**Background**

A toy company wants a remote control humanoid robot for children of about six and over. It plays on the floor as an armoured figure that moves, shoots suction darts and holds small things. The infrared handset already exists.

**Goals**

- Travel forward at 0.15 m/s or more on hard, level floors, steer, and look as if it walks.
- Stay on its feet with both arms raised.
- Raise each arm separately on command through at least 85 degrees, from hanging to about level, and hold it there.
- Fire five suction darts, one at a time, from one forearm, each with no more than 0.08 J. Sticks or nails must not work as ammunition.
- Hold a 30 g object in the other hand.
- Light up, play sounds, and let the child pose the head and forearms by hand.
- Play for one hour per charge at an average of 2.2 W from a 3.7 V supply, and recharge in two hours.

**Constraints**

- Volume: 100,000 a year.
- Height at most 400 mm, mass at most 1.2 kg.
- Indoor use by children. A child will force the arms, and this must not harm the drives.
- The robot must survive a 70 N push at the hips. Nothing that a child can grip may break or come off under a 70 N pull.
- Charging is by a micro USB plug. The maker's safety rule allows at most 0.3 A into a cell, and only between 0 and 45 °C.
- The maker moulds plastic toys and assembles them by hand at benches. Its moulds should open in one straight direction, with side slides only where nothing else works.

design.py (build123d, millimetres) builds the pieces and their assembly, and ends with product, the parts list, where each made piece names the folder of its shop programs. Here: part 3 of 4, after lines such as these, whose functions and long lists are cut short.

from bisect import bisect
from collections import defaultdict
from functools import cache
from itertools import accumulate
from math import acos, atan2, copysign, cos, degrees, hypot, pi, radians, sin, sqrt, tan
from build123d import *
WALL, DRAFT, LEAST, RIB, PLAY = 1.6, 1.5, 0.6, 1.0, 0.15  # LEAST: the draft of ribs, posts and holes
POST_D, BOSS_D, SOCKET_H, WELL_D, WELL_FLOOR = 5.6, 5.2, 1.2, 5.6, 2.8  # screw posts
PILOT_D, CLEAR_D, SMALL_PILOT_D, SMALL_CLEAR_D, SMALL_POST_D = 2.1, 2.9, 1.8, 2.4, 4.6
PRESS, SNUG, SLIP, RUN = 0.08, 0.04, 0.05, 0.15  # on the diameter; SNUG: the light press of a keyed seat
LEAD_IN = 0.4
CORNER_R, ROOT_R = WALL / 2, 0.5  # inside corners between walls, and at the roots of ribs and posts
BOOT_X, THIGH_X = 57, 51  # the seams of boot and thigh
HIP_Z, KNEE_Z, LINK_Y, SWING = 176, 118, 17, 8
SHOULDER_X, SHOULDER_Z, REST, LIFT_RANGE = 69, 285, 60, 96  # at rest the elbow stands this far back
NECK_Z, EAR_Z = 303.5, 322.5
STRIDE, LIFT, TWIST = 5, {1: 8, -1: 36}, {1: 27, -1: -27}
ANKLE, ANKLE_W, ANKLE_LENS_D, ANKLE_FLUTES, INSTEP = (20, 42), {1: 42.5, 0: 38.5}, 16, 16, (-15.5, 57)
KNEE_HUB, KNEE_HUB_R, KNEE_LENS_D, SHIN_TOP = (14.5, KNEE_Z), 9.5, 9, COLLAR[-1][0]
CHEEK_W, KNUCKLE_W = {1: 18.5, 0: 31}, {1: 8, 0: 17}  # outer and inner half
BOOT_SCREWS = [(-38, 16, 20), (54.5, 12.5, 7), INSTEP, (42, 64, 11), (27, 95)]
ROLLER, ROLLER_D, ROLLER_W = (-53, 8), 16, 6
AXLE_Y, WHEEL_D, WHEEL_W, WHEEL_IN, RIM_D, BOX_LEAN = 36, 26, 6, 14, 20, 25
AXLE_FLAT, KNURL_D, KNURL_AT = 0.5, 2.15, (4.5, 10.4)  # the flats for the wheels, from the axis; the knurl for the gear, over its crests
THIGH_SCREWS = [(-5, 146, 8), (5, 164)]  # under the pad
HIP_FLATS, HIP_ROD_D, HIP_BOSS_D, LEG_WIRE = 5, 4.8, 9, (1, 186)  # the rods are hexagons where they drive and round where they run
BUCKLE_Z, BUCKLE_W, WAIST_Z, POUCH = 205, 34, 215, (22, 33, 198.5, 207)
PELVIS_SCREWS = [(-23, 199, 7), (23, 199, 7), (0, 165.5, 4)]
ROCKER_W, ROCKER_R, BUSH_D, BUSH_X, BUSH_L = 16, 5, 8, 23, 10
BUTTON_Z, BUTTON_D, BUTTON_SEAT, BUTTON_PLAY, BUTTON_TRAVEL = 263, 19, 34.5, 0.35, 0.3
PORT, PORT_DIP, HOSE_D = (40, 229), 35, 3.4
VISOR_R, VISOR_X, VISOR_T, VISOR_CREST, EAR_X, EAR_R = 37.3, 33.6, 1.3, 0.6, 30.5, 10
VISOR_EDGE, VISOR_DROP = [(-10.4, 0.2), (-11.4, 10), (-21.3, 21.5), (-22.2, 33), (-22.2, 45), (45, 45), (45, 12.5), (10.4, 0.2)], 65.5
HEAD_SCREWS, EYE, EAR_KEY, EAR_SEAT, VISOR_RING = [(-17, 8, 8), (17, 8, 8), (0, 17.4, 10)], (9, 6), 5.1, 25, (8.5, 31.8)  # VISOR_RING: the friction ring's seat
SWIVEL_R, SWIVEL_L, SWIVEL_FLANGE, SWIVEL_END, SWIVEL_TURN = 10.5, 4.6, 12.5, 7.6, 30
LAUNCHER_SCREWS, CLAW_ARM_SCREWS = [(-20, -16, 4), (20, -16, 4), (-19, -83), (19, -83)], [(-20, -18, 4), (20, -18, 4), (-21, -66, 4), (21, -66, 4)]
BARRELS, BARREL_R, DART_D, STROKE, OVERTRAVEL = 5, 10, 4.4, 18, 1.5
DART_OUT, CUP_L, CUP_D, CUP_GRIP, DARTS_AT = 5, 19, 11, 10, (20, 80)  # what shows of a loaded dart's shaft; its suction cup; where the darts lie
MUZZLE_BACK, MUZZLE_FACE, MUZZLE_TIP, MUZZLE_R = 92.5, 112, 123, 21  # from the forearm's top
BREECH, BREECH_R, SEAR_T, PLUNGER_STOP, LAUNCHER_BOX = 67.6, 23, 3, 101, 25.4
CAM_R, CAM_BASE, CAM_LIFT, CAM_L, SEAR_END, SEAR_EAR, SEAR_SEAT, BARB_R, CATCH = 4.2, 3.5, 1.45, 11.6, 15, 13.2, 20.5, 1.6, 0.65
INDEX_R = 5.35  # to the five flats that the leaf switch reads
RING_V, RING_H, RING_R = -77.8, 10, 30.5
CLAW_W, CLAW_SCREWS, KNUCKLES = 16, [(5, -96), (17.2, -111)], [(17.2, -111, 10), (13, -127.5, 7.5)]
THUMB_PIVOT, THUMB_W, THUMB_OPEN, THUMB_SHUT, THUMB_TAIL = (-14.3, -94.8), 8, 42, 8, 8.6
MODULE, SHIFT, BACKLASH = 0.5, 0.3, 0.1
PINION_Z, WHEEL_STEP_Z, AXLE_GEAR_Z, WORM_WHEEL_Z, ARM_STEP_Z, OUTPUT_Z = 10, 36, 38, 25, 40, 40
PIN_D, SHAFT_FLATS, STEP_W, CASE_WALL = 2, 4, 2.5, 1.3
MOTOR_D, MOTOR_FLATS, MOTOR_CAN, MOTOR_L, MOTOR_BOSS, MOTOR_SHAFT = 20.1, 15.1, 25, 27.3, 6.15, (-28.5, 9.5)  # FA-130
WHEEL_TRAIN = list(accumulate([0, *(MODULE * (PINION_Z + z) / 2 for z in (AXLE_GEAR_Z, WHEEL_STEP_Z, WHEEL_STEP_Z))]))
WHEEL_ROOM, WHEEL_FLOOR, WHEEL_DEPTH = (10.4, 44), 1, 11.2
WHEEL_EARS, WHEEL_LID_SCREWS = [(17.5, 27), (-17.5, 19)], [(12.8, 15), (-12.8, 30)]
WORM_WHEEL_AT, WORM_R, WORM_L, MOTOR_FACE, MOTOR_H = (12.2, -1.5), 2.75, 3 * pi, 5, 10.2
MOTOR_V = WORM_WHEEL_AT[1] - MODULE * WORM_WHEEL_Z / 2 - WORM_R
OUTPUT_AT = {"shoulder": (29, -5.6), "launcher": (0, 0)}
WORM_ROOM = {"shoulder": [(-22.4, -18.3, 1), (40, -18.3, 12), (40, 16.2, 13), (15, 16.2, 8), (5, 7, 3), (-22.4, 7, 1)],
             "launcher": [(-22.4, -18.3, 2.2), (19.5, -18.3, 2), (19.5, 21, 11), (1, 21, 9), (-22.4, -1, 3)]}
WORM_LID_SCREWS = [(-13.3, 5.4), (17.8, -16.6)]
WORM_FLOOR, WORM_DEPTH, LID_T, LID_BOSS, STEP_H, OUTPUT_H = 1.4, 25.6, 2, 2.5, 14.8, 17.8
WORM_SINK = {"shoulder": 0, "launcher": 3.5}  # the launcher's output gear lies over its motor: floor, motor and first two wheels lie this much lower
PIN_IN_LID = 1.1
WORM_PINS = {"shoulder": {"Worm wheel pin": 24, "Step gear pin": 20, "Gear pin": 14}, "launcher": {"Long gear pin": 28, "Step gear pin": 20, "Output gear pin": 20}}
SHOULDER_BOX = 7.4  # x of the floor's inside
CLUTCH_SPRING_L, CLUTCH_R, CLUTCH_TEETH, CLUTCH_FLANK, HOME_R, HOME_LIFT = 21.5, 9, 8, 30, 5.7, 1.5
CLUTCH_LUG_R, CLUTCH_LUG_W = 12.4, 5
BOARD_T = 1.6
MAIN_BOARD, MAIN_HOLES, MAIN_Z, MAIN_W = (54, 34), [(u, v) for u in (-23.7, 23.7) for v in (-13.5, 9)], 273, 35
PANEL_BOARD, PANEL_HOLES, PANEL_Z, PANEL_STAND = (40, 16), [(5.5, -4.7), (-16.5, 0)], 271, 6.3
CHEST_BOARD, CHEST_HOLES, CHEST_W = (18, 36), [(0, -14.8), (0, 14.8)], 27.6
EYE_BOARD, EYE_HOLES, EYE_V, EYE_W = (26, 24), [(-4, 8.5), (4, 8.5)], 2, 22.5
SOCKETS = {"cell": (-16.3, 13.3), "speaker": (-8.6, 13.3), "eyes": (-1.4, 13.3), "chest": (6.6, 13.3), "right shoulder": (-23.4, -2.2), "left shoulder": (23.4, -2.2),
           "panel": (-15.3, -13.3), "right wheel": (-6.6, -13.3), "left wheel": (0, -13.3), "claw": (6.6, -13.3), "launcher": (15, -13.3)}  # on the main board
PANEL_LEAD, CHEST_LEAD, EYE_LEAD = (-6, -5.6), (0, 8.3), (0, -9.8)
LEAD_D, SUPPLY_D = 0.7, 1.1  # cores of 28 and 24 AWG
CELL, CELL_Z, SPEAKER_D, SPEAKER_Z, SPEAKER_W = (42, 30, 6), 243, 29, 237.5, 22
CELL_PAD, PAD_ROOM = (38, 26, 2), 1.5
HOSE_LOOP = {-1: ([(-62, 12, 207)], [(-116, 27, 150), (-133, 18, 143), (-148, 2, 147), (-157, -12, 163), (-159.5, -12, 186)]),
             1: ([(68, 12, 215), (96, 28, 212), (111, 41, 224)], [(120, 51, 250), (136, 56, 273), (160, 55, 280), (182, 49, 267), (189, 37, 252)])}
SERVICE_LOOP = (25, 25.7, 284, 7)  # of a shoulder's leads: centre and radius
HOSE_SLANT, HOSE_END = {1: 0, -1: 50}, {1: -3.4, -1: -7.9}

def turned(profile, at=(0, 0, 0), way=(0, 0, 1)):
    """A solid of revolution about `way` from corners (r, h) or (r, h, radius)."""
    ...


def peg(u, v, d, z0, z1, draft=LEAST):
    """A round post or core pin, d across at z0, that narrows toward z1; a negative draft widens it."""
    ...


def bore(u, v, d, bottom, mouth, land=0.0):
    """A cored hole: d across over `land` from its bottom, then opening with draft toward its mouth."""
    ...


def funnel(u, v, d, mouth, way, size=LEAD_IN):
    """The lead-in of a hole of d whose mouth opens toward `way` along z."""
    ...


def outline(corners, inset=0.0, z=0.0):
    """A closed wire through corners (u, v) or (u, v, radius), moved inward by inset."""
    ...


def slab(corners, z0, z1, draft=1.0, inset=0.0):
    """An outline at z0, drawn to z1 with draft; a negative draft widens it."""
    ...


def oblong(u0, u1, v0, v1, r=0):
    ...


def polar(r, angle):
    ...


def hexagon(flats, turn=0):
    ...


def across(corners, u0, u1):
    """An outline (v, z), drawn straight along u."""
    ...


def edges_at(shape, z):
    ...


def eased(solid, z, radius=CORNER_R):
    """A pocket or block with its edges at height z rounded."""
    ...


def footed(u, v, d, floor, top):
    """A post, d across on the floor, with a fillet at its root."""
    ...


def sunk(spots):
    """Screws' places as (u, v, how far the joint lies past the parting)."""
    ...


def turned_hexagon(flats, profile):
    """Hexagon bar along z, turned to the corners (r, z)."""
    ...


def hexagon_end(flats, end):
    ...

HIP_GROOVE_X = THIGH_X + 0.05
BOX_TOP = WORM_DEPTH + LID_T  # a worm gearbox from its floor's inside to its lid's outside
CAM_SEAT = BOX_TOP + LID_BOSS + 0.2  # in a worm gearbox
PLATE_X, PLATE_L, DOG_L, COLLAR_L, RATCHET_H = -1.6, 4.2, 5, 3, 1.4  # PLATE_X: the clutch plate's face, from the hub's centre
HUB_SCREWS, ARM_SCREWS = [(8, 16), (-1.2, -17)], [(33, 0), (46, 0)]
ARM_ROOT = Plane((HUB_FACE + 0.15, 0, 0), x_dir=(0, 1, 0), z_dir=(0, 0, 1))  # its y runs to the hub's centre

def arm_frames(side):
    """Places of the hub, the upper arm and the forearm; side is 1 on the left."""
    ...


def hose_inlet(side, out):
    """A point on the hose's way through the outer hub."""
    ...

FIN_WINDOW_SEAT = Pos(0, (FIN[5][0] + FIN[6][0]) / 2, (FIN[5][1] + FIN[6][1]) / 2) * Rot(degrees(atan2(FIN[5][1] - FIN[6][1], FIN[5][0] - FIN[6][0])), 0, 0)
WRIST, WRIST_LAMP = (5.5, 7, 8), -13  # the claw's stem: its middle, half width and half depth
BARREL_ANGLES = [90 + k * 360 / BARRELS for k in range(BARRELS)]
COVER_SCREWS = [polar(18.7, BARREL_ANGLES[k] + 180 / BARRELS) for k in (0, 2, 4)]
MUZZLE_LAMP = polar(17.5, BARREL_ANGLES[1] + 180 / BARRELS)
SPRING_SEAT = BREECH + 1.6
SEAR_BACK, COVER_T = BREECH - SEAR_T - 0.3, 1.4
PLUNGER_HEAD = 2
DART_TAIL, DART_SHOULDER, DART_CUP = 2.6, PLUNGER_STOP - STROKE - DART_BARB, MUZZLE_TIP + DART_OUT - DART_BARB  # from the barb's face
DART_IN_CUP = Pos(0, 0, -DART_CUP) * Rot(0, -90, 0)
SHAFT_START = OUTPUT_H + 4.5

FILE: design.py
def ratchet_teeth(z, way, turn):
    """Greased face teeth. Under the spring's 33 N, and with the drag of the plate's lugs, they ride over at 0.21 N m (0.18 to 0.25; dry 0.33):
    above the arm's own 0.12 and below the motor's stall."""
    def section(r):
        half = r * tan(pi / CLUTCH_TEETH / 2) - 0.05 + RATCHET_H / 2 / tan(radians(CLUTCH_FLANK))
        crest = half - (RATCHET_H - 0.25) / tan(radians(CLUTCH_FLANK))
        return Plane.YZ.offset(r) * outline([(-half, z - way * 0.2), (half, z - way * 0.2), (half, z), (crest, z + way * (RATCHET_H - 0.25)), (-crest, z + way * (RATCHET_H - 0.25)), (-half, z)])
    tooth = Solid.make_loft([section(6.2), section(CLUTCH_R - 0.4)], ruled=True)
    return [Rot(0, 0, turn + k * 360 / CLUTCH_TEETH) * tooth for k in range(CLUTCH_TEETH)]


def make_clutch_dog():
    """Keyed on the hexagon shaft, with a clip behind it. Origin on its toothed face."""
    with BuildPart() as dog:
        add(peg(0, 0, 2 * CLUTCH_R, 0, DOG_L))
        add(ratchet_teeth(0, -1, 0))
        add(slab(hexagon(SHAFT_FLATS + SLIP), -1, DOG_L + 1, -LEAST), mode=Mode.SUBTRACT)
    return dog.part


def make_clutch_plate():
    """Free on the shaft, it slides in the shoulder hub on two lugs, and is the same either way round and in either arm. Its sleeve holds the spring, and is oval:
    it closes the leaf switch below 38 and above 82 degrees of lift, however far the clutch has slipped. Origin on its toothed face."""
    mouth = SHOULDER_BOX + CAM_SEAT + 1.3 - SHOULDER_X - PLATE_X
    oval = oblong(-HOME_R - HOME_LIFT, HOME_R + HOME_LIFT, -HOME_R, HOME_R, HOME_R - 0.1)
    with BuildPart() as plate:
        add([peg(0, 0, 2 * CLUTCH_R, 0, -PLATE_L), slab(oblong(-CLUTCH_LUG_R, CLUTCH_LUG_R, -CLUTCH_LUG_W / 2, CLUTCH_LUG_W / 2, 0.5), 0, -PLATE_L, LEAST)])
        add([slab(oval, mouth + LEAD_IN, -1, -LEAST), slab(oval, mouth + LEAD_IN, mouth, 45)])
        add(ratchet_teeth(0, 1, 180 / CLUTCH_TEETH))
        add([bore(0, 0, 8.3, -PLATE_L, mouth - 1), bore(0, 0, 2 * SHAFT_FLATS / sqrt(3) + RUN, 1, -PLATE_L - 1)], mode=Mode.SUBTRACT)
    return plate.part


def make_shaft_collar():
    """It bears on a clip, takes the clutch spring's thrust and steadies the plate's sleeve."""
    with BuildPart() as collar:
        add(peg(0, 0, 8.5, 0, COLLAR_L))
        add(slab(hexagon(SHAFT_FLATS + 0.1), -1, COLLAR_L + 1, 0), mode=Mode.SUBTRACT)
    return collar.part


CLIP_D, CLIP_T, CLIP_GROOVE = 3.2, 0.6, 0.7  # DIN 6799
CLIP_X = [PLATE_X - PLATE_L - CLUTCH_SPRING_L - COLLAR_L - CLIP_T, PLATE_X + RATCHET_H + DOG_L]  # the two clips, from the hub's centre
GROOVES = [x - play + SHOULDER_X - SHOULDER_BOX - SHAFT_START for x, play in zip(CLIP_X, (0, CLIP_GROOVE - CLIP_T))]  # from the shaft's inner end
SHAFT_L = {"shoulder": 46, "launcher": 18}


def hexagon_shaft(length, grooves=()):
    end = hexagon_end(SHAFT_FLATS, length)
    cuts = [(r, z + dz) for z in grooves for r, dz in ((end[1][0], 0), (CLIP_D / 2, 0), (CLIP_D / 2, CLIP_GROOVE), (end[1][0], CLIP_GROOVE))]
    return turned_hexagon(SHAFT_FLATS, [*((r, length - z) for r, z in end), *cuts, *end[::-1]])


def make_shoulder_shaft():
    return hexagon_shaft(SHAFT_L["shoulder"], GROOVES)


def make_cam_shaft():
    return hexagon_shaft(SHAFT_L["launcher"])


def make_wheel():
    """Its bore has a flat; the boot keeps it on the axle."""
    r, hole = RIM_D / 2, (PIN_D - SNUG / 2) / 2
    with BuildPart() as wheel:
        add(turned([(hole, 0), (r + 1.2, 0), (r + 1.2, 1), (r + 0.03, 1), (r - 0.03, WHEEL_W), (r - 1.4, WHEEL_W), (r - 1.5, 1.5), (2.7, 1.5), (2.6, WHEEL_W), (hole, WHEEL_W)]))
        add(slab(oblong(AXLE_FLAT, 1.5, -1.2, 1.2), 0, WHEEL_W, 0))
    return wheel.part


def make_tyre():
    """Stretched over the wheel's rim."""
    with BuildPart() as tyre:
        add(turned([(RIM_D / 2 - 0.2, 1), (WHEEL_D / 2, 1), (WHEEL_D / 2 - 0.06, WHEEL_W, 0.8), (RIM_D / 2 - 0.26, WHEEL_W)]))
    return tyre.part


# ---------------------------------------------------------------- gearbox cases

def motor_section(gap):
    """The can of an FA-130 motor."""
    return Face(Wire.make_circle(MOTOR_D / 2 + gap)) & Face(outline(oblong(-12, 12, -MOTOR_FLATS / 2 - gap, MOTOR_FLATS / 2 + gap)))


WHEEL_CHAMBER = oblong(-WHEEL_ROOM[0], WHEEL_ROOM[0], -WHEEL_ROOM[0], WHEEL_ROOM[1], WHEEL_ROOM[0] - 0.1)
WHEEL_PIN_FOOT = WHEEL_DEPTH + PIN_IN_LID - 14
WHEEL_LAYERS = [WHEEL_FLOOR + 0.6 + 3 * k for k in range(3)]  # where each stage begins, from the motor's


def make_wheel_gearbox_case():
    """The gears lie above the floor, the motor and the axle's sleeve below it; the ears' pegs enter posts of both boot halves."""
    axle, second, first, motor = WHEEL_TRAIN
    motor_socket = Pos(0, motor, -WHEEL_FLOOR) * motor_section(RUN)
    with BuildPart() as case:
        add(slab(WHEEL_CHAMBER, -WHEEL_FLOOR, WHEEL_DEPTH, LEAST, inset=-CASE_WALL - 0.2))
        add([peg(u, v, SMALL_POST_D + 0.3, -WHEEL_FLOOR, WHEEL_DEPTH) for u, v in WHEEL_LID_SCREWS])
        for u, v in WHEEL_EARS:
            add([slab(oblong(*sorted((u / 2, u + copysign(3.3, u))), v - 3.3, v + 3.3, 3), -WHEEL_FLOOR, WHEEL_FLOOR, 0), peg(u, v, 3.2, 0, 4, 1), peg(u, v, 3.2, 0, -4, 1)])
        add(eased(slab(WHEEL_CHAMBER, WHEEL_FLOOR, WHEEL_DEPTH + 1, -LEAST), WHEEL_FLOOR), mode=Mode.SUBTRACT)
        add([peg(0, first, 3.8, 0, WHEEL_LAYERS[0] - 0.1), footed(0, second, 3.8, WHEEL_FLOOR, WHEEL_LAYERS[1] - 0.1), footed(0, axle, 5.4, -WHEEL_FLOOR, -WHEEL_IN + 0.4),
             *(peg(0, v, 4.2, 0, WHEEL_PIN_FOOT - 0.9) for v in (first, second))])
        extrude(Pos(0, motor, -WHEEL_FLOOR) * motor_section(1.35), 8, dir=(0, 0, -1), taper=LEAST)
        extrude(Pos(0, motor, -WHEEL_FLOOR) * motor_section(RUN / 2), 9, dir=(0, 0, -1), taper=-LEAST, mode=Mode.SUBTRACT)
        fillet(edges_at(case.part, -WHEEL_FLOOR).filter_by(lambda edge: motor_socket.is_inside(edge @ 0.5)), ROOT_R)
        fillet(edges_at(case.part, WHEEL_FLOOR).filter_by(Axis.Y).filter_by(lambda edge: 6 < edge.length < 7 and abs((edge @ 0.5).X) > WHEEL_ROOM[0]), CORNER_R)  # the ears' roots
        add([peg(0, motor, 6.6, -2, 2, 0), bore(0, axle, PIN_D + 0.1, -WHEEL_IN, 2, 4), *(peg(0, v, PIN_D + SLIP, WHEEL_PIN_FOOT, 6, 0) for v in (first, second)),
             *(peg(u, v, SMALL_PILOT_D + 0.05, WHEEL_DEPTH + 1, 0.5) for u, v in WHEEL_LID_SCREWS)], mode=Mode.SUBTRACT)
    return case.part


def make_wheel_gearbox_lid():
    axle, second, first, _ = WHEEL_TRAIN
    top = WHEEL_DEPTH + LID_T
    with BuildPart() as lid:
        add(slab(WHEEL_CHAMBER, WHEEL_DEPTH, top, 1, inset=-CASE_WALL))
        add([peg(u, v, SMALL_POST_D, WHEEL_DEPTH, top, 1) for u, v in WHEEL_LID_SCREWS])
        add([peg(0, first, 4.3, top - 1, WHEEL_LAYERS[0] + 6.2), peg(0, second, 4.3, top - 1, WHEEL_LAYERS[1] + 6.2), peg(0, axle, 5, top - 1, WHEEL_DEPTH - 0.4),
             peg(0, axle, 5, top - 1, WHEEL_IN - 0.3)])
        add([peg(0, axle, PIN_D + 0.1, 0, 20, 0), *(peg(0, v, PIN_D + 0.1, 0, WHEEL_DEPTH + PIN_IN_LID + 0.15, 0) for v in (second, first)),
             *(peg(u, v, SMALL_CLEAR_D, 0, 20, 0) for u, v in WHEEL_LID_SCREWS)], mode=Mode.SUBTRACT)
        add([funnel(0, v, PIN_D + 0.1, z, -1, 0.3) for v, z in ((axle, WHEEL_DEPTH - 0.4), (second, WHEEL_LAYERS[1] + 6.2), (first, WHEEL_LAYERS[0] + 6.2))], mode=Mode.SUBTRACT)
    return lid.part


def step_gear_at(kind):
    """The step gear's pin lies one centre distance from the worm wheel's and from the output's."""
    wheel, out, reach = Vector(*WORM_WHEEL_AT), Vector(*OUTPUT_AT[kind]), MODULE * (PINION_Z + ARM_STEP_Z) / 2
    line = (out - wheel) * copysign(1, out.X - wheel.X)
    spot = (wheel + out) / 2 + Vector(-line.Y, line.X).normalized() * sqrt(reach ** 2 - line.length ** 2 / 4)
    return spot.X, spot.Y


def worm_pins(kind):
    """Each gear pin: its place, the top of its post, its length and its upper end."""
    top, sink, (wheel, middle, out) = WORM_DEPTH + PIN_IN_LID, WORM_SINK[kind], WORM_PINS[kind].values()
    return [(WORM_WHEEL_AT, MOTOR_H - sink - 1.7, wheel, top), (step_gear_at(kind), STEP_H - sink - 0.2, middle, top), (OUTPUT_AT[kind], STEP_H - sink - 0.4, out, SHAFT_START - 0.2)]


def motor_slot(kind):
    """In a worm gearbox's end wall, for the rear end of the motor's shaft, and for air."""
    return slab(oblong(-25, -21, MOTOR_V - 1.6, MOTOR_V + 1.6), MOTOR_H - WORM_SINK[kind] - 1.6, WORM_DEPTH + 1, -LEAST)


def worm_case(kind):
    room, floor = WORM_ROOM[kind], -WORM_SINK[kind]
    saddle = lambda u0, u1, v1, d: Pos(0, 0, floor) * (slab(oblong(u0, u1, -18.6, v1), -0.5, MOTOR_H + 3, LEAST) - across(
        [(MOTOR_V - d / 2, MOTOR_H - d / 2, d / 2 - 0.1), (MOTOR_V + d / 2, MOTOR_H - d / 2, d / 2 - 0.1), (MOTOR_V + d / 2 + 0.2, 20), (MOTOR_V - d / 2 - 0.2, 20)], u0 - 1, u1 + 1))
    with BuildPart() as case:
        add(eased(slab(room, WORM_DEPTH, floor - WORM_FLOOR, LEAST, inset=-CASE_WALL), floor - WORM_FLOOR, CORNER_R + CASE_WALL))
        add(eased(slab(room, floor, WORM_DEPTH + 1, -LEAST, inset=0.15), floor), mode=Mode.SUBTRACT)
        add([peg(u, v, SMALL_POST_D, floor - 0.2, WORM_DEPTH) for u, v in WORM_LID_SCREWS])
        add([footed(u, v, 4.4, floor, post) for (u, v), post, _, _ in worm_pins(kind)])
        add([saddle(MOTOR_FACE + 0.1, MOTOR_FACE + 1.5, MOTOR_V + 4.4, MOTOR_BOSS + 0.1), saddle(-22.9, MOTOR_FACE - MOTOR_CAN - 0.1, MOTOR_V + 6.6, 10.1) & slab(room, floor - 0.1, WORM_DEPTH, 0, inset=-0.3)])
        add(motor_slot(kind), mode=Mode.SUBTRACT)
        add([bore(u, v, PIN_D + SLIP, end - length, post + 1, 4) for (u, v), post, length, end in worm_pins(kind)], mode=Mode.SUBTRACT)
        add([peg(u, v, SMALL_PILOT_D + 0.05, WORM_DEPTH + 1, WORM_DEPTH - 12) for u, v in WORM_LID_SCREWS], mode=Mode.SUBTRACT)
    return case.part


LEAVES, LEAF_GAP = (0.45, -0.45), 0.55


def switch_spot(kind):
    """The middle of the leaf switch's body on the lid; its first leaf presses 0.2 on the cam, and meets the second 0.55 further out."""
    back, r = {"shoulder": (17, HOME_R), "launcher": (16, INDEX_R)}[kind]
    return OUTPUT_AT[kind][0] - back, OUTPUT_AT[kind][1] - r - 0.4


def lid_funnels(kind):
    """The blind holes of the two pins, and the lead-ins of these and of the output gear's journal."""
    pins = [peg(*spot, PIN_D + 0.1, WORM_DEPTH, end + 0.15, 0) + funnel(*spot, PIN_D + 0.1, WORM_DEPTH, -1, 0.3) for spot, _, _, end in worm_pins(kind)[:2]]
    return [*pins, funnel(*OUTPUT_AT[kind], 8 + RUN, WORM_DEPTH, -1, 0.3)]


def worm_lid(kind):
    (u, v), (a, b), sink = OUTPUT_AT[kind], switch_spot(kind), WORM_SINK[kind]
    with BuildPart() as lid:
        add(slab(WORM_ROOM[kind], WORM_DEPTH, BOX_TOP, 1, inset=-CASE_WALL))
        add([peg(u, v, 11.1, BOX_TOP - 0.5, BOX_TOP + LID_BOSS), slab(oblong(a - 4.25, a + 4.25, b - 3.25, b + 3.25), BOX_TOP - 0.5, BOX_TOP + 2.5)])
        add(slab(oblong(-17.6, -16.2, MOTOR_V - 4, MOTOR_V + 4), WORM_DEPTH + 0.5, MOTOR_H - sink + MOTOR_D / 2 + 0.05))  # holds the motor down
        add(Pos(*WORM_WHEEL_AT) * slab(oblong(1.5, 3, -1.3, 1.3), WORM_DEPTH + 0.5, STEP_H - sink + STEP_W + 0.45))  # and the worm wheel
        add(slab(oblong(a - 3, a + 3, b - 2, b + 2), BOX_TOP, BOX_TOP + 3, 0, inset=-SLIP), mode=Mode.SUBTRACT)
        add([bore(u, v, 8 + RUN - 0.1, BOX_TOP + LID_BOSS + 0.1, 20), peg(-20.5, MOTOR_V, 3, 20, 35, 0), *lid_funnels(kind),
             *(peg(*spot, SMALL_CLEAR_D, 20, 35, 0) for spot in WORM_LID_SCREWS)], mode=Mode.SUBTRACT)
    return lid.part


def make_shoulder_gearbox_case():
    return worm_case("shoulder")


def make_shoulder_gearbox_lid():
    return worm_lid("shoulder")


def make_launcher_gearbox_case():
    return worm_case("launcher")


def make_launcher_gearbox_lid():
    return worm_lid("launcher")


# ---------------------------------------------------------------- boards and springs

def bare_board(size, holes):
    with BuildPart() as board:
        with BuildSketch():
            RectangleRounded(*size, 2)
            with Locations(*holes):
                Circle(SMALL_CLEAR_D / 2, mode=Mode.SUBTRACT)
        extrude(amount=BOARD_T)
    return board.part


def make_main_board():
    return bare_board(MAIN_BOARD, MAIN_HOLES)


def make_panel_board():
    return bare_board(PANEL_BOARD, PANEL_HOLES)


def make_chest_board():
    return bare_board(CHEST_BOARD, CHEST_HOLES)


def make_eye_board():
    return bare_board(EYE_BOARD, EYE_HOLES)


def make_cell_pad():
    """Self-adhesive foam on each face of the cell, squeezed by a quarter; it takes up the cell's swelling and keeps the motors' heat off."""
    with BuildPart() as pad:
        with BuildSketch():
            RectangleRounded(*CELL_PAD[:2], 2)
        extrude(amount=CELL_PAD[2])
    return pad.part


# wire, outer diameter, active coils, free and fitted length
SPRINGS = {"clutch": (1, 7.8, 9, 30, CLUTCH_SPRING_L), "dart": (0.5, 6.3, 11, 32, PLUNGER_STOP - PLUNGER_HEAD - SPRING_SEAT), "sear": (0.25, 2.8, 6, 8, SEAR_SEAT - SEAR_END - 0.25)}


def coil_spring(name):
    wire, outer, _, _, fitted = SPRINGS[name]
    with BuildPart() as spring:
        with BuildSketch():
            Circle(outer / 2)
            Circle(outer / 2 - wire, mode=Mode.SUBTRACT)
        extrude(amount=fitted)
    return spring.part


def make_clutch_spring():
    return coil_spring("clutch")


def make_dart_spring():
    return coil_spring("dart")


def make_sear_spring():
    return coil_spring("sear")


# ---------------------------------------------------------------- bought parts

def tapping_screw(d, length, head, high):
    with BuildPart() as screw:
        add(turned([(0, -length), (0.1 * d, -length), (d / 2, 0.8 * d - length), (d / 2, 0), (head / 2, 0), (head / 2, 0.55 * high), (head / 3, high), (0, high)]))
        add([slab(oblong(-a, a, -b, b), high + 1, 0.35 * high, 0) for a, b in ((0.3, d / 2), (d / 2, 0.3))], mode=Mode.SUBTRACT)
    return screw.part


def dowel(d, length):
    with BuildPart() as pin:
        Cylinder(d / 2, length, align=(Align.CENTER, Align.CENTER, Align.MIN))
        chamfer(pin.edges().filter_by(GeomType.CIRCLE), d / 10)
    return pin.part


def o_ring(bore, cord):
    with BuildPart() as ring:
        Torus((bore + cord) / 2, cord / 2)
    return ring.part


def e_clip(groove, outside, thick):
    with BuildPart() as clip:
        with BuildSketch():
            Circle(outside / 2)
            Circle(groove / 2, mode=Mode.SUBTRACT)
            Rectangle(outside, 0.9 * groove, align=(Align.MIN, Align.CENTER), mode=Mode.SUBTRACT)
        extrude(amount=thick)
    return clip.part


def make_wheel_axle():
    """Origin in its middle. It is knurled only between the bearings, under the gear; its plain ends have flats for the wheels."""
    r, end, (a, b) = PIN_D / 2, WHEEL_IN + WHEEL_W, KNURL_AT
    with BuildPart() as axle:
        add(turned([(0, -end), (r - 0.3, -end), (r, 0.3 - end), (r, a), (KNURL_D / 2, a + 0.2), (KNURL_D / 2, b - 0.3), (r, b), (r, end - 0.3), (r - 0.3, end), (0, end)]))
        add([slab(oblong(AXLE_FLAT, 2, -2, 2), way * WHEEL_IN, way * (end + 1), 0) for way in (1, -1)], mode=Mode.SUBTRACT)
    return axle.part


def make_hose_ring():
    """Crimped on a hose behind the wall that it passes, so that a pull doesn't reach the solder."""
    with BuildPart() as ring:
        add(turned(oblong(HOSE_D / 2, 3, 0, 2)))
    return ring.part


def make_cable_tie():
    """Pulled tight round a screw post and the eyes' lead, which the neck twists."""
    r = BOSS_D / 2 + 0.05
    loop = [(-r, r, r - 0.01), (r, r, r - 0.01), (r, -1.4, 1.5), (1, -r - 1.9, 0.6), (-1, -r - 1.9, 0.6), (-r, -1.4, 1.5)]
    with BuildPart() as tie:
        add([slab(loop, 0, 1.8, 0, inset=-0.8), slab(oblong(r + 0.4, r + 3.2, -1.6, 1.6), -0.7, 2.5, 0)])
        add(slab(loop, -1, 3, 0), mode=Mode.SUBTRACT)
    return tie.part


def make_motor():
    with BuildPart() as motor:
        extrude(motor_section(0), MOTOR_CAN, dir=(0, 0, -1))
        fillet(edges_at(motor.part, 0), 0.7)  # the can is deep-drawn
        add([peg(0, 0, 10, 1 - MOTOR_CAN, -MOTOR_L, 0), peg(0, 0, MOTOR_BOSS, -1, 1.7, 0)])
        add(peg(0, 0, PIN_D + 0.05, -MOTOR_L - 1, 2, 0), mode=Mode.SUBTRACT)
    return motor.part


def make_motor_shaft():
    with BuildPart() as shaft:
        add(peg(0, 0, PIN_D, *MOTOR_SHAFT, 0))
    return shaft.part


def make_worm():
    """One start, right hand; at z = 0 the crest points along +x."""
    lead, tip, root = pi * MODULE, WORM_R + MODULE, WORM_R - 1.25 * MODULE
    land = 360 * (lead / 4 - 0.025 - MODULE * tan(radians(20))) / lead
    foot = land + 360 * (tip - root) * tan(radians(20)) / lead
    flanks = [Edge.make_spline([polar(tip + (root - tip) * k / 8, way * (land + (foot - land) * k / 8)) for k in range(9)]) for way in (1, -1)]
    section = Face(Wire([*flanks, Edge.make_three_point_arc(polar(tip, -land), (tip, 0), polar(tip, land)), Edge.make_three_point_arc(polar(root, foot), (-root, 0), polar(root, -foot))]))
    turn = Solid.extrude_linear_with_rotation(section, (0, 0, 0), (0, 0, lead), 360)
    sides = [f for f in turn.faces() if f.geom_type != GeomType.PLANE]
    turns = round(WORM_L / lead)
    with BuildPart() as worm:
        add(Solid(Shell([section, Pos(0, 0, turns * lead) * section, *(Pos(0, 0, k * lead) * f for k in range(turns) for f in sides)])).fix())
        add(peg(0, 0, PIN_D - 0.01, -1, WORM_L + 1, 0), mode=Mode.SUBTRACT)
    return worm.part


def make_leaf_switch():
    """The moulded body that holds two bronze leaves."""
    with BuildPart() as switch:
        add(slab(oblong(-3, 3, -2, 2), 0, 7, 0))
        add([Pos(0, v) * make_switch_leaf() for v in LEAVES], mode=Mode.SUBTRACT)
    return switch.part


def make_switch_leaf():
    with BuildPart() as leaf:
        add(slab(oblong(-5, 18, 0, 0.15), 3.6, 6, 0))
    return leaf.part


def make_tact_switch():
    with BuildPart() as switch:
        Box(6, 6, 3.4, align=(Align.CENTER, Align.CENTER, Align.MIN))
        add(peg(0, 0, 3.6, 2 - BUTTON_TRAVEL, 4, 0), mode=Mode.SUBTRACT)
    return switch.part


def make_tact_stem():
    with BuildPart() as stem:
        add(peg(0, 0, 3.5, 2, 4.3, 0))
    return stem.part


def make_lamp():
    with BuildPart() as lamp:
        add(turned([(0, 0), (1.9, 0), (1.9, 1), (1.5, 1), (1.5, 5.2, 1.4), (0, 5.2)]))
        add(slab(oblong(-1.5, 1.5, -0.25, 0.25), 0.5, -4, 0))
    return lamp.part


def make_cell():
    with BuildPart() as cell:
        Box(*CELL)
        fillet(cell.edges().filter_by(Axis.X), 2)
    return cell.part


def make_speaker():
    """Its rim's front lies on z = 0, its magnet toward +z."""
    r = SPEAKER_D / 2
    with BuildPart() as speaker:
        add(turned([(0, 1), (r - 2, 0.6), (r - 2, 0), (r, 0), (r, 2), (r - 1.5, 2), (7, 3.5), (7, 5.5), (0, 5.5)]))
    return speaker.part


# ---------------------------------------------------------------- where each copy goes, what moves with it, and the order of assembly

places, bodies = defaultdict(list), defaultdict(list, torso=[])
joins, joints, couples, stops, loops, followers, springs, bends, drives, cables = ([] for _ in range(10))
SIDES = {1: "left", -1: "right"}
TRUNK = Pos(0, 0, -(HIP_Z - KNEE_Z) * (1 - cos(radians(STRIDE))))
FRONT = TRUNK * Plane.XZ.location  # the parting of torso and pelvis; z points forward
OVER = Rot(180, 0, 0)
X, Y, Z = (1, 0, 0), (0, 1, 0), (0, 0, 1)


def at(frame, u=0, v=0, z=0):
    return [round(c, 3) for c in (frame * Pos(u, v, z)).position]


def way(frame, direction=Z, sign=1):
    return [round(sign * c, 5) for c in (frame * Pos(direction)).position - frame.position]


def put(piece, body, frame):
    places[piece].append(frame)
    bodies[body].append(f"{piece}-{len(places[piece])}")
    return bodies[body][-1]


def step(copies, frame=None, sign=1, travel=30, direction=Z):
    """One step of the order: the copies come along an axis of the frame."""
    copies = [copies] if isinstance(copies, str) else copies
    return {"put": copies, "from": way(frame, direction, sign), "travel": travel} if frame else {"put": copies}


def hinge(name, on, moves, frame, direction=Z, **more):
    joints.append({"name": name, "type": "hinge", "on": on, "moves": moves, "at": at(frame), "axis": way(frame, direction), **more})


def shell_screws(body, frame, spots, side):
    """Screws in the wells of the half that lies on this side of the parting."""
    turn = OVER if side < 0 else Pos()
    return step([put("Shell screw", body, frame * Pos(u, v, side * (WELL_FLOOR - past)) * turn) for u, v, past in sunk(spots)], frame, side, 70)


def small_screws(body, frame, spots, z, side=1):
    turn = OVER if side < 0 else Pos()
    return step([put("Small screw", body, frame * Pos(u, v, z) * turn) for u, v in spots], frame, side, 9)


def cable(d, finish, *runs, aside=(0, 0)):
    """runs: a body, a frame, and points of the cable's way in that frame. aside: where it lies in a bundle that takes that way."""
    spots = [(body, (frame * Pos(point)).position) for body, frame, points in runs for point in points]
    ways = [(b - a).normalized() / (b - a).length for (_, a), (_, b) in zip(spots, spots[1:])]
    beside, through = Vector(X), []
    for (body, spot), come, go in zip(spots, ways[:1] + ways, ways + ways[-1:]):
        turn = (come + go).normalized()
        beside = (beside - turn * beside.dot(turn)).normalized()
        through.append([body, [round(c, 2) for c in spot + beside * aside[0] + turn.cross(beside) * aside[1]], [round(c, 3) for c in turn]])
    cables.append({"d": d, "finish": finish, "through": through})


def lead(*runs, cores=2, d=LEAD_D):
    """A feed, its return and any further cores, in a bundle."""
    for k, colour in enumerate(("red", "black", "white", "yellow", "blue")[:cores]):
        cable(d, f"{colour} plastic", *runs, aside=polar(d / 2 / sin(pi / cores), 180 + k * 360 / cores))


def plug(name):
    u, v = SOCKETS[name]
    return u, MAIN_W - 3, MAIN_Z + v


def meshing(a, angle, teeth, b, mate):
    """The angle at which a gear at b meshes with one at a."""
    line = degrees(atan2(b[1] - a[1], b[0] - a[0]))
    return line + 180 + 180 / mate - (angle - line) * teeth / mate

def gear_stage(name, on, frame, drive, ratio, between):
    hinge(name, on, name, frame)
    couples.append({"follows": name, "drive": drive, "ratio": ratio, "between": between})


def wheel_gearbox(side, box):
    name, boot = SIDES[side], f"{SIDES[side]} boot"
    wheels, second_name, first_name, rotor = (f"{name} {n}" for n in ("wheels", "wheel gear 2", "wheel gear 1", "wheel rotor"))
    axle_at, second_at, first_at, motor_at = ((0, v) for v in WHEEL_TRAIN)
    second_angle = meshing(axle_at, 0, AXLE_GEAR_Z, second_at, PINION_Z)
    first_angle = meshing(second_at, second_angle, WHEEL_STEP_Z, first_at, PINION_Z)
    motor_angle = meshing(first_at, first_angle, WHEEL_STEP_Z, motor_at, PINION_Z)
    case, lid = put("Wheel gearbox case", boot, box), put("Wheel gearbox lid", boot, box)
    pins = [put("Gear pin", boot, box * Pos(*spot, WHEEL_PIN_FOOT)) for spot in (first_at, second_at)]
    motor, shaft = (put(n, b, box * Pos(*motor_at, -WHEEL_FLOOR)) for n, b in (("Motor", boot), ("Motor shaft", rotor)))
    pinion = put("Motor pinion", rotor, box * Pos(*motor_at, WHEEL_LAYERS[0] - 0.2) * Rot(0, 0, motor_angle))
    first = put("Wheel step gear", first_name, box * Pos(*first_at, WHEEL_LAYERS[0]) * Rot(0, 0, first_angle))
    second = put("Wheel step gear", second_name, box * Pos(*second_at, WHEEL_LAYERS[1]) * Rot(0, 0, second_angle))
    gear, axle = put("Axle gear", wheels, box * Pos(0, 0, WHEEL_LAYERS[2])), put("Wheel axle", wheels, box)
    rims, tyres = ([put(n, wheels, box * turn * Pos(0, 0, WHEEL_IN)) for turn in (Pos(), OVER)] for n in ("Wheel", "Tyre"))
    joins.extend([a, b, "press"] for a, b in ((pinion, shaft), (gear, axle), (rims[0], axle), (rims[1], axle), *zip(tyres, rims)))  # the tyres are stretched on
    hinge(wheels, boot, wheels, box)
    gear_stage(second_name, boot, box * Pos(*second_at), wheels, -AXLE_GEAR_Z / PINION_Z, [second, gear])
    gear_stage(first_name, boot, box * Pos(*first_at), second_name, -WHEEL_STEP_Z / PINION_Z, [first, second])
    gear_stage(rotor, boot, box * Pos(*motor_at), first_name, -WHEEL_STEP_Z / PINION_Z, [pinion, first])
    # 1.75 mN m at stall behind the bridge and 7,100 rpm, through 49 : 1 at 65%
    drives.append({"joint": wheels, "by": [motor, shaft], "rated": 0.025, "peak": 0.055, "speed": 840})
    tread = [{"group": f"{name} wheel {k}", "steps": [step(rims[k]), step(tyres[k], box, s, 8)]} for k, s in enumerate((1, -1))]
    return tyres, [
        {"group": f"{name} axle", "steps": [step(axle), step(gear, box, 1, 22)]}, *tread,
        {"group": f"{name} wheel gearbox", "steps": [
            step(case), step(pins, box, 1, 16), step([motor, shaft], box, -1, 22), step(pinion, box, 1, 14), step(first, box, 1, 14), step(second, box, 1, 14),
            step(f"@{name} axle", box, 1, 36), step(lid, box, 1, 16), small_screws(boot, box, WHEEL_LID_SCREWS, WHEEL_DEPTH + LID_T),
            step(f"@{name} wheel 0", box, 1, 10), step(f"@{name} wheel 1", box, -1, 10)]}]


def leg(side):
    name, title, swing, length = SIDES[side], SIDES[side].title(), -side * STRIDE, HIP_Z - KNEE_Z
    boot, thigh, link_body, roller_body = (f"{name} {n}" for n in ("boot", "thigh", "link", "roller"))
    foot = Pos(side * BOOT_X, length * sin(radians(swing)), 0) * Plane.YZ.location
    hip = TRUNK * Pos(side * THIGH_X, 0, HIP_Z) * Plane.YZ.location
    upper = hip * Rot(0, 0, swing) * Pos(0, -HIP_Z)
    link_frame = hip * Pos(LINK_Y, 0) * Rot(0, 0, swing) * Pos(0, -length)
    out = OVER if side < 0 else Pos()
    boot_outer, boot_inner = put(f"{title} boot outer", boot, foot), put(f"{title} boot inner", boot, foot)
    thigh_outer, thigh_inner, pad = (put(f"{title} thigh {n}", thigh, upper) for n in ("outer", "inner", "pad"))
    link = put(f"{title} leg link", link_body, link_frame)
    link_pin = put("Link pin", boot, foot * Pos(LINK_Y, KNEE_Z, side * (CHEEK_W[1] - CHEEK_W[0]) / 2 - 25))
    knee_pin = put("Knee pin", thigh, upper * Pos(0, KNEE_Z, -20))
    roller, roller_pin = put("Roller", roller_body, foot * Pos(*ROLLER)), put("Roller pin", boot, foot * Pos(*ROLLER, -10))
    lenses = [put("Ankle lens", boot, foot * Pos(*ANKLE, side * (ANKLE_W[1] - 3)) * out), put("Knee lens", boot, foot * Pos(*KNEE_HUB, side * (CHEEK_W[1] + 4.2)) * out)]
    joins.extend([[lenses[0], boot_outer, "glue"], [lenses[1], boot_outer, "glue"], [pad, thigh_outer, "snap"]])
    hinge(f"{name} hip", "torso", thigh, hip, **({"range": [-SWING - swing, SWING - swing], "holds_by": "load"} if side > 0 else {}))
    hinge(f"{name} knee", thigh, boot, upper * Pos(0, KNEE_Z))
    hinge(link_body, "torso", link_body, hip * Pos(LINK_Y, 0))
    hinge(roller_body, boot, roller_body, foot * Pos(*ROLLER))
    loops.append({"between": [link_body, boot], "at": at(link_frame), "axis": X})
    box = foot * Pos(AXLE_Y, WHEEL_D / 2) * Rot(0, 0, BOX_LEAN)
    tyres, steps = wheel_gearbox(side, box)
    u = SOCKETS[f"{name} wheel"][0]
    lead(("torso", TRUNK, [plug(f"{name} wheel"), (0.7 * u, 22, 259), (side * 1.5, 11, 254), (side * 1.5, 4, 242), (side * 2, 2, 222), (side * 7, 0, 195), (side * 20, 0.5, 187.5), (side * 29, 1, LEG_WIRE[1])]),
         (thigh, upper, [(*LEG_WIRE, -side * 16.5), (4.5, 184, -side * 10.5), (8.8, 175, -side * 9.5), (12, 160, -side * 10), (10, 134, -side * 11)]),
         (boot, foot, [(10, 112, -side * 14.5), (13, 72, -17)]), (boot, box, [(0, WHEEL_TRAIN[3] + 15, -25.5), (0, WHEEL_TRAIN[3] + 7, -26.8)]))
    closing = [step(thigh_outer, upper, side, 30), shell_screws(thigh, upper, THIGH_SCREWS, side), step(pad, upper, side, 15)]
    return tyres, roller, closing, steps + [{"group": f"{name} leg", "steps": [
        step(boot_outer), step(f"@{name} wheel gearbox", foot, -side, 45), step([roller_pin, link_pin], foot, -side, 40), step(roller, foot, -side, 16), step(link, foot, -side, 35),
        step(boot_inner, foot, -side, 45), shell_screws(boot, foot, BOOT_SCREWS, -side), step(lenses, foot, side, 6), step(knee_pin, foot, side, 45),
        step(thigh_inner, upper, -side, 30)]}]


def pelvis(thighs):
    """The legs go on their rods while thighs and pelvis are still open, so the clips are reached and the motors' leads are laid in, not threaded."""
    front, back, gem = put("Pelvis front", "torso", FRONT), put("Pelvis back", "torso", FRONT), put("Buckle gem", "torso", FRONT * Pos(0, BUCKLE_Z, BUCKLE_W - 1))
    hip, behind = (TRUNK * Pos(0, y, HIP_Z) * Plane.YZ.location for y in (0, LINK_Y))
    turned_hip, turned_link = hip * Rot(0, 0, -STRIDE), behind * Rot(0, 0, 180 + STRIDE - 180 / LINK_Y)
    keyed = (("left thigh", turned_hip), ("right link", turned_link * OVER))
    hip_rod, link_rod = (put(name, body, frame) for name, (body, frame) in zip(("Hip rod", "Link rod"), keyed))
    rockers = [put("Hip rocker", body, frame) for body, frame in keyed]
    bushes = [put("Hip bush", body, frame * Pos(0, 0, BUSH_X + BUSH_L / 2)) for body, frame in keyed]
    clips = [put("Hip clip", "left thigh", hip * Rot(0, 0, -90) * turn * Pos(0, 0, HIP_GROOVE_X)) for turn in (Pos(), OVER)]
    joins.extend([[gem, front, "glue"], *([part, bar, "press"] for bar, *parts in zip((hip_rod, link_rod), rockers, bushes, ("Left thigh inner-1", "Right leg link-1")) for part in parts)])
    couples.append({"follows": "right link", "drive": "left hip", "ratio": -1, "between": rockers[::-1]})
    stops.extend({"joint": "left hip", "at": STRIDE + s * SWING, "between": ["Left thigh inner-1", link_rod]} for s in (1, -1))
    return [{"group": "hip rod", "steps": [step(hip_rod), step(rockers[0], hip, -1, 70), step(bushes[0], hip, 1, 40)]},
            {"group": "legs", "steps": [step(back), step(rockers[1], FRONT), step(link_rod, hip, -1, 105), step(bushes[1], hip, -1, 40), step("@hip rod", FRONT, 1, 15),
                                        step("@left leg", hip, 1, 35), step("@right leg", hip, -1, 35), step(clips, hip, 1, 8, Y), *thighs, step(front, FRONT, 1, 30),
                                        shell_screws("torso", FRONT, PELVIS_SCREWS, -1), step(gem, FRONT, 1, 5)]}]


def shoulder_box(side):
    return TRUNK * Plane((side * SHOULDER_BOX, 0, SHOULDER_Z), x_dir=Z, z_dir=(side, 0, 0)).location * Pos(*(-c for c in OUTPUT_AT["shoulder"]))


def worm_gearbox(name, kind, on, body, joint, box, angle, shaft_name, lift=0):
    """A motor, a worm and two spur stages, 400 : 1. The output gear and its shaft belong to `body`."""
    step_name, wheel_name, rotor = (f"{name} {n}" for n in ("step gear", "worm wheel", "rotor"))
    out, mid, low = OUTPUT_AT[kind], step_gear_at(kind), box * Pos(0, 0, -WORM_SINK[kind])
    mid_angle = meshing(out, angle, OUTPUT_Z, mid, PINION_Z)
    wheel_angle = meshing(mid, mid_angle, ARM_STEP_Z, WORM_WHEEL_AT, PINION_Z)
    case, lid = (put(f"{kind.title()} gearbox {n}", on, box) for n in ("case", "lid"))
    pins = [put(pin, on, box * Pos(*spot, end - length)) for pin, (spot, _, length, end) in zip(WORM_PINS[kind], worm_pins(kind))]
    motor_frame = low * Plane((MOTOR_FACE, MOTOR_V, MOTOR_H), x_dir=Z, z_dir=X).location
    motor, motor_shaft = put("Motor", on, motor_frame), put("Motor shaft", rotor, motor_frame)
    worm_start, lead = 2, pi * MODULE
    gap = WORM_WHEEL_AT[0] + radians(wheel_angle - 270) * MODULE * WORM_WHEEL_Z / 2 - MOTOR_FACE - worm_start  # the thread's gap takes the wheel's tooth here
    worm = put("Worm", rotor, motor_frame * Pos(0, 0, worm_start) * Rot(0, 0, 90 - 360 * gap / lead))
    wheel = put("Worm wheel", wheel_name, low * Pos(*WORM_WHEEL_AT, MOTOR_H) * Rot(0, 0, wheel_angle))
    gear = put({"shoulder": "Arm step gear", "launcher": "Launcher step gear"}[kind], step_name, low * Pos(*mid, STEP_H) * Rot(0, 0, mid_angle))
    axis = box * Pos(*out) * Rot(0, 0, angle)
    output, shaft = put(f"{kind.title()} output gear", body, axis * Pos(0, 0, OUTPUT_H)), put(shaft_name, body, axis * Pos(0, 0, SHAFT_START))
    seat, reach = box * Pos(*switch_spot(kind), BOX_TOP), out[0] - switch_spot(kind)[0]
    bent = [-degrees(atan2(max(lift - gap, 0), reach)) for gap in (0, LEAF_GAP)]
    switch, leaves = put("Leaf switch", on, seat), [put("Switch leaf", on, seat * Pos(0, v) * Rot(0, 0, turn)) for v, turn in zip(LEAVES, bent)]
    joins.extend([[worm, motor_shaft, "press"], [shaft, output, "press"], [switch, lid, "glue"]])
    gear_stage(step_name, on, box * Pos(*mid), joint, -OUTPUT_Z / PINION_Z, [gear, output])
    gear_stage(wheel_name, on, box * Pos(*WORM_WHEEL_AT), step_name, -ARM_STEP_Z / PINION_Z, [wheel, gear])
    gear_stage(rotor, on, motor_frame, wheel_name, -WORM_WHEEL_Z, [worm, wheel])
    # 1.75 mN m at stall behind the bridge and 7,100 rpm, through 400 : 1 at 38%; a shoulder's clutch slips before that, and the worm holds the load without power
    drives.append({"joint": joint, "by": [motor, motor_shaft], "rated": 0.15, "peak": {"shoulder": 0.21, "launcher": 0.26}[kind], "speed": 90})
    groups = [{"group": f"{name} motor", "steps": [step([motor, motor_shaft]), step(worm, motor_frame, 1, 12)]},
              {"group": f"{name} output", "steps": [step(output), step(shaft, box, 1, 12)]},
              {"group": f"{name} leaf switch", "steps": [step([switch, leaves[0]]), step(leaves[1], box, 1, 8)]}]  # as its supplier builds it
    return axis, shaft, leaves, groups, [
        step(case), step(pins, box, 1, 32), step(wheel, box, 1, 28), step(f"@{name} motor", box, 1, 34), step(gear, box, 1, 18), step(f"@{name} output", box, 1, 14),
        step(lid, box, 1, 50), small_screws(on, box, WORM_LID_SCREWS, BOX_TOP), step(f"@{name} leaf switch", box, 1, 8)]


def swivel(name, on, moves, frame, ring, collar, set_at=0):
    """A spigot in a collar, braked by an O-ring and set by hand; the frame's y is its axis."""
    hinge(name, on, moves, frame, Y, range=[-SWIVEL_TURN - set_at, SWIVEL_TURN - set_at], holds_by=[ring, collar])


def arm(side):
    """Gearbox, clutch, hub and upper arm."""
    name = SIDES[side]
    body, upper_body, joint = f"{name} hub", f"{name} upper arm", f"{name} shoulder"
    hub, upper, fore = (TRUNK * frame for frame in arm_frames(side))
    box = shoulder_box(side)
    keyed = Plane(box.inverse() * hub).y_dir
    # the range is the driven one, with two switch points inside it; past it the arm meets the armour and the clutch slips
    hinge(joint, "torso", body, hub, X, range=sorted(side * a for a in (LIFT[side], LIFT[side] - LIFT_RANGE)))
    angle = degrees(atan2(keyed.Y, keyed.X))
    axis, _, leaves, groups, steps = worm_gearbox(joint, "shoulder", "torso", body, joint, box, angle, "Shoulder shaft", HOME_LIFT * abs(sin(radians(REST - LIFT[side]))))
    axis *= Pos(0, 0, SHOULDER_X - SHOULDER_BOX)
    clips = [put("Shaft clip", body, axis * Pos(0, 0, x) * Rot(0, 0, 90)) for x in CLIP_X]
    pack = [put(piece, body, axis * Pos(0, 0, x)) for piece, x in (("Shaft collar", CLIP_X[0] + CLIP_T), ("Clutch spring", CLIP_X[0] + CLIP_T + COLLAR_L),
                                                                  ("Clutch plate", PLATE_X), ("Clutch dog", PLATE_X + RATCHET_H))]
    bends.extend([leaf, pack[2]] for leaf in leaves)  # the oval bends the second leaf through the first
    hub_a, hub_b = (put(f"Shoulder hub {half}", body, hub) for half in "AB")
    front, back = (put(f"{name.title()} upper arm {half}", upper_body, upper) for half in ("front", "back"))
    root = upper * ARM_ROOT.location
    rings = [put("Swivel ring", upper_body, frame * Pos(0, v) * Rot(90, 0, 0)) for frame, v in ((root, SWIVEL_L / 2), (fore, -SWIVEL_L / 2))]
    # the leads of leaf switch and motor have a loop, so that they are plugged in before the gearbox is laid in
    for beside, points in ((0.8, [(39.5, 17, 263.8), (39.3, side * 6.6 + 1, 263.3)]),
                           (-0.8, [(36.5, 19.5, 261.5), (36.8, 13, 256), (38.3, 9.4, 248), (38.7, side * 4.9 + 1.5, 240), (35.5, side * 4.9, 235.6), (26, side * 4.9, 235.3)])):
        loop = [(SERVICE_LOOP[0] + u, SERVICE_LOOP[1], SERVICE_LOOP[2] + v) for u, v in (polar(SERVICE_LOOP[3] + beside, a) for a in (200, 150, 90, 30, -10))]
        u, y, z = plug(joint)
        lead(("torso", TRUNK, [(u, y, z - beside), *((side * x, y, z) for x, y, z in [(22.3 - beside, 27, 273 - beside), *loop, (32.5 + beside, 25.3, 272), (34.5 + beside, 23.7, 266.5), *points])]))
    swivel(f"{name} twist", body, upper_body, root, rings[0], hub_a, side * TWIST[side])
    return fore, rings[1], groups + [
        {"group": f"{name} shoulder gearbox", "steps": [*steps[:-1], step(clips[0], axis, -1, 8, Y), steps[-1], *(step(copy, box, 1, 40) for copy in pack), step(clips[1], axis, -1, 8, Y)]},
        {"group": upper_body, "steps": [step(front), step(back, upper, -side, 10), shell_screws(upper_body, upper, ARM_SCREWS, -side), {"put": rings, "in_place": "opened"}]},
        {"group": f"{name} arm", "steps": [step(hub_a), step(f"@{name} shoulder gearbox", hub, -1, 25), step(f"@{upper_body}", hub, -1, 30), step(hub_b, hub, -1, 30),
                                           shell_screws(body, hub, HUB_SCREWS, -1)]}]


def forearm(side, fore, ring, piece):
    """Both halves on their swivel, and the hose from the waist that carries the forearm's wires."""
    name, (near, far) = SIDES[side], HOSE_LOOP[side]
    body, socket = f"{name} forearm", "claw" if side > 0 else "launcher"
    front, back = (put(f"{piece} {half}", body, fore) for half in ("front", "back"))
    swivel(f"{name} swivel", f"{name} upper arm", body, fore, ring, front)
    port = [(side * (PORT[0] + u), 0, PORT[1] + v) for u, v in (polar(out, -PORT_DIP) for out in (-0.5, 6))]
    inlet = [hose_inlet(side, out) for out in (2.5, -0.5, HOSE_END[side])]
    cable(HOSE_D, "black rubber", ("torso", TRUNK, port + near), (body, TRUNK, far), (body, fore, inlet))
    u = SOCKETS[socket][0]
    lead(("torso", TRUNK, [plug(socket), (u - 1.5, 25, 259.5), (4.3, 14.6 - 1.4 * side, 257), (4.3, 8.6 - 1.4 * side, 247), (side * 1.5, 6, 234), (side * 10, 4, 229.2), (side * 31, 0.5, 230.6), port[0]]),
         cores=2 if side > 0 else 5)
    return front, back, put("Hose ring", body, fore * Plane(inlet[-1], z_dir=Vector(inlet[0]) - inlet[-1]).location)


def launcher(fore, ring):
    body = "right forearm"
    front, back, hose_ring = forearm(-1, fore, ring, "Launcher arm")
    down = fore * Plane((0, 0, 0), x_dir=X, z_dir=(0, -1, 0)).location
    window = put("Fin window", body, fore * FIN_WINDOW_SEAT * Pos(0, 0, -0.8))
    hinge("firing", body, "firing cam", down)
    rest = BARREL_ANGLES[0] - 180 / BARRELS  # the lobe waits between two sears
    axis, shaft, leaves, groups, box_steps = worm_gearbox("launcher", "launcher", body, "firing cam", "firing", down * Pos(0, 0, LAUNCHER_BOX), rest, "Cam shaft")
    cam = put("Cam", "firing cam", axis * Pos(0, 0, CAM_SEAT))
    bends.extend([leaf, cam] for leaf in leaves)  # each corner bends the second leaf through the first
    muzzle, block, cover = (put(n, body, down) for n in ("Muzzle", "Barrel block", "Breech cover"))
    lamp = put("Green lamp", body, down * Pos(*MUZZLE_LAMP, BREECH - 1))
    joins.extend([[window, front, "glue"], [lamp, block, "glue"], [cam, shaft, "press"]])
    for points in ([(-27, -51.5, -3.5), (-27.3, -56, -5), (-25.2, -59.7, -7.8), (-21.4, -57, -10.2), (-20.7, -52.5, -10.5), (-20.7, -40.5, -10.5)],  # motor, leaf switch, lamp
                   [(-27, -51, -2), (-25, -55, -3.5), (-21.3, -57.3, -5)], [(-26.5, -51.5, 0.5), (-24, -58.5, -1.5), (-17.8, -62, -5.2)]):
        lead((body, fore, [hose_inlet(-1, HOSE_END[-1]), (-29.5, -37.8, 0), (-26.3, -38.4, points[0][2] / 6), (-25, -42.6, points[0][2] / 2), *points]))
    fitted = defaultdict(list)
    for k, angle in enumerate(BARREL_ANGLES, 1):
        turn, sear_body, plunger_body = down * Rot(0, 0, angle), f"sear {k}", f"plunger {k}"
        barrel, seat = turn * Pos(BARREL_R, 0), turn * Pos(SEAR_SEAT - 0.05, 0, BREECH - SEAR_T / 2 - 0.1) * Rot(0, -90, 0)
        fitted["plunger"].append(plunger := put("Plunger", plunger_body, barrel * Pos(0, 0, PLUNGER_STOP)))
        fitted["spring"].append(spring := put("Dart spring", body, barrel * Pos(0, 0, SPRING_SEAT)))
        fitted["sear"].append(sear := put("Sear", sear_body, turn * Pos(0, 0, BREECH - SEAR_T - 0.1)))
        fitted["return"].append(back_spring := put("Sear spring", body, seat))
        joints.append({"name": sear_body, "type": "slide", "on": body, "moves": sear_body, "at": at(seat), "axis": way(turn, X), "range": [0, CAM_LIFT + 0.1]})
        # a dart's shoulder pushes the plunger back, and its barb pushes the sear aside
        joints.append({"name": plunger_body, "type": "slide", "on": body, "moves": plunger_body, "at": at(barrel, z=PLUNGER_STOP), "axis": way(down, Z, -1),
                       "range": [0, STROKE + OVERTRAVEL]})
        followers.append({"joint": sear_body, "between": [sear, cam], "toward": -1})
        stops.extend([{"joint": plunger_body, "at": 0, "between": [plunger, muzzle]}, {"joint": plunger_body, "at": STROKE + OVERTRAVEL, "between": [plunger, block]},
                      {"joint": sear_body, "at": 0, "between": [sear, block]}])
        springs.extend([{"copy": spring, "from": [body, at(barrel, z=SPRING_SEAT)], "to": [plunger_body, at(barrel, z=PLUNGER_STOP - PLUNGER_HEAD)]},
                        {"copy": back_spring, "from": [body, at(seat)], "to": [sear_body, at(seat, z=SPRINGS["sear"][4])]}])
    groups += [{"group": "launcher gearbox", "steps": [*box_steps, step(cam, down, 1, 40)]},
               {"group": "barrels", "steps": [
                   step(block), step(lamp, down, -1, 10), step(fitted["sear"], down, -1, 6), step(fitted["return"], down, -1, 6), step(cover, down, -1, 8),
                   small_screws(body, down, COVER_SCREWS, SEAR_BACK - COVER_T, -1), step(fitted["spring"], down, 1, 45), step(fitted["plunger"], down, 1, 32), step(muzzle, down, 1, 20),
                   step(put("Shell screw", body, down * Pos(0, 0, MUZZLE_FACE)), down, 1, 20)]},
               {"group": "launcher", "steps": [step("@launcher gearbox"), step("@barrels", down, 1, 10)]},
               {"group": "launcher in its half", "steps": [step(front), step(window, fore, 1, 5), step("@launcher", fore, -1, 35), step(hose_ring, fore, -1, 8)]}]
    return groups, [step("@launcher in its half", fore, 1, 20), step(back, fore, -1, 35), shell_screws(body, fore, LAUNCHER_SCREWS, -1)]


def darts():
    """They lie side by side on the floor, each on its barb and the rim of its cup."""
    slope = atan2(CUP_D / 2 - BARB_R, DART_CUP + CUP_L - 0.2)
    frames = [Pos(DARTS_AT[0], DARTS_AT[1] + k * (CUP_D + 1), BARB_R * cos(slope) + 0.6 * sin(slope)) * Rot(0, -degrees(slope), 0) for k in range(BARRELS)]
    pairs = [[put("Dart cup", "torso", frame * DART_IN_CUP.inverse()), put("Dart", "torso", frame)] for frame in frames]
    joins.extend([*pair, "overmould"] for pair in pairs)
    return [step([dart for _, dart in pairs], TRUNK, 1, 10), step([cup for cup, _ in pairs], frames[0], 1, CUP_GRIP + 2, X)]


def claw(fore, ring):
    body = "left forearm"
    front, back, hose_ring = forearm(1, fore, ring, "Claw arm")
    down = fore * Pos(0, RING_V) * Plane((0, 0, 0), x_dir=X, z_dir=(0, -1, 0)).location
    pivot = fore * Pos(*THUMB_PIVOT)
    wrist, claw_front, claw_back = put("Wrist ring", body, down), put("Claw front", body, fore), put("Claw back", body, fore)
    thumb, friction = put("Thumb", "thumb", pivot), put("Friction ring", body, pivot * Pos(0, 0, THUMB_W - 2.8))
    lamp = put("Green lamp", body, down * Pos(WRIST_LAMP, 0, -4))
    joins.append([lamp, front, "glue"])
    lead((body, fore, [hose_inlet(1, HOSE_END[1]), (20, -47, 0), (-5, -56, 0), (WRIST_LAMP + 0.5, -64, 0), (WRIST_LAMP, -70, 0)]))
    hinge("thumb", body, "thumb", pivot, range=[-THUMB_OPEN, THUMB_SHUT], holds_by=[friction, thumb])
    return [{"group": "claw", "steps": [step(claw_front), step(friction, fore, -1, 14), step(thumb, fore, -1, 16), step(claw_back, fore, -1, 18), shell_screws(body, fore, CLAW_SCREWS, -1),
                                        step(put("Shell screw", body, pivot * Pos(0, 0, -THUMB_W) * OVER), fore, -1, 12), step(wrist, down, -1, 18)]},
            {"group": "claw in its half", "steps": [step(front), step("@claw", fore, -1, 35), step(lamp, down, -1, 8), step(hose_ring, fore, -1, 8)]}], [
        step("@claw in its half", fore, 1, 20), step(back, fore, -1, 35), shell_screws(body, fore, CLAW_ARM_SCREWS, -1)]


def head():
    frame, ears = FRONT * Pos(0, EAR_Z), TRUNK * Pos(0, 0, EAR_Z)
    front, back, window = (put(n, "head", frame) for n in ("Head front", "Head back", "Face window"))
    board = put("Eye board", "head", frame * Pos(0, EYE_V, EYE_W - BOARD_T))
    ring, visor = put("Swivel ring", "torso", TRUNK * Pos(0, 0, NECK_Z + SWIVEL_L / 2)), put("Visor", "visor", ears)
    sides = [ears * Rot(0, s * 90, 0) * Pos(0, 0, EAR_X + 0.1) for s in SIDES]
    rings, caps = [put("Friction ring", "head", s * Pos(0, 0, 2.2)) for s in sides], [put("Ear cap", "head", s) for s in sides]
    u, v, past = HEAD_SCREWS[0]
    tie = put("Cable tie", "head", frame * Pos(u, v, past + 2.6))
    joins.extend([[window, front, "glue"], [tie, front, "tie"], *([cap, front, "glue"] for cap in caps)])
    swivel("neck", "torso", "head", frame, ring, front)
    # the loop behind the tie takes the neck's twist, and lets the face lie aside while the torso is closed
    lead(("torso", TRUNK, [plug("eyes"), (-0.5, 22, 289), (0, 6, 294), (0, 0, NECK_Z)]),
         ("head", frame, [(1, -10, -1), (7, -2, -7), (4, 3, -15), (-6, 3, -15), (-12, 1, -6), (u + 0.5, v - 6, past - 2), (u, v - 3.6, past + 3.5), (u + 2, v - 5.5, past + 8),
                          (-9, -4, 15), (-2.5, -7, 15), (EYE_LEAD[0], EYE_V + EYE_LEAD[1], EYE_W - BOARD_T)]), cores=4)
    hinge("visor", "head", "visor", ears, X, range=[0, VISOR_DROP], holds_by=[rings[0], visor])
    return [{"group": "face", "steps": [step(front), step(window, frame, 1, 15), step(board, frame, -1, 30),
                                        small_screws("head", frame, [(u, EYE_V + v) for u, v in EYE_HOLES], EYE_W - BOARD_T, -1), {"put": [tie], "in_place": "tied"}]},
            *({"group": f"ear {k}", "steps": [step(caps[k]), step(rings[k], s, -1, 10)]} for k, s in enumerate(sides))], [
        {"put": [ring], "in_place": "opened"}, step("@face", frame, 1, 20), step(back, frame, -1, 25), shell_screws("head", frame, HEAD_SCREWS, -1),
        step(visor, ears, 1, 50), *(step(f"@ear {k}", s, 1, 12) for k, s in enumerate(sides))]
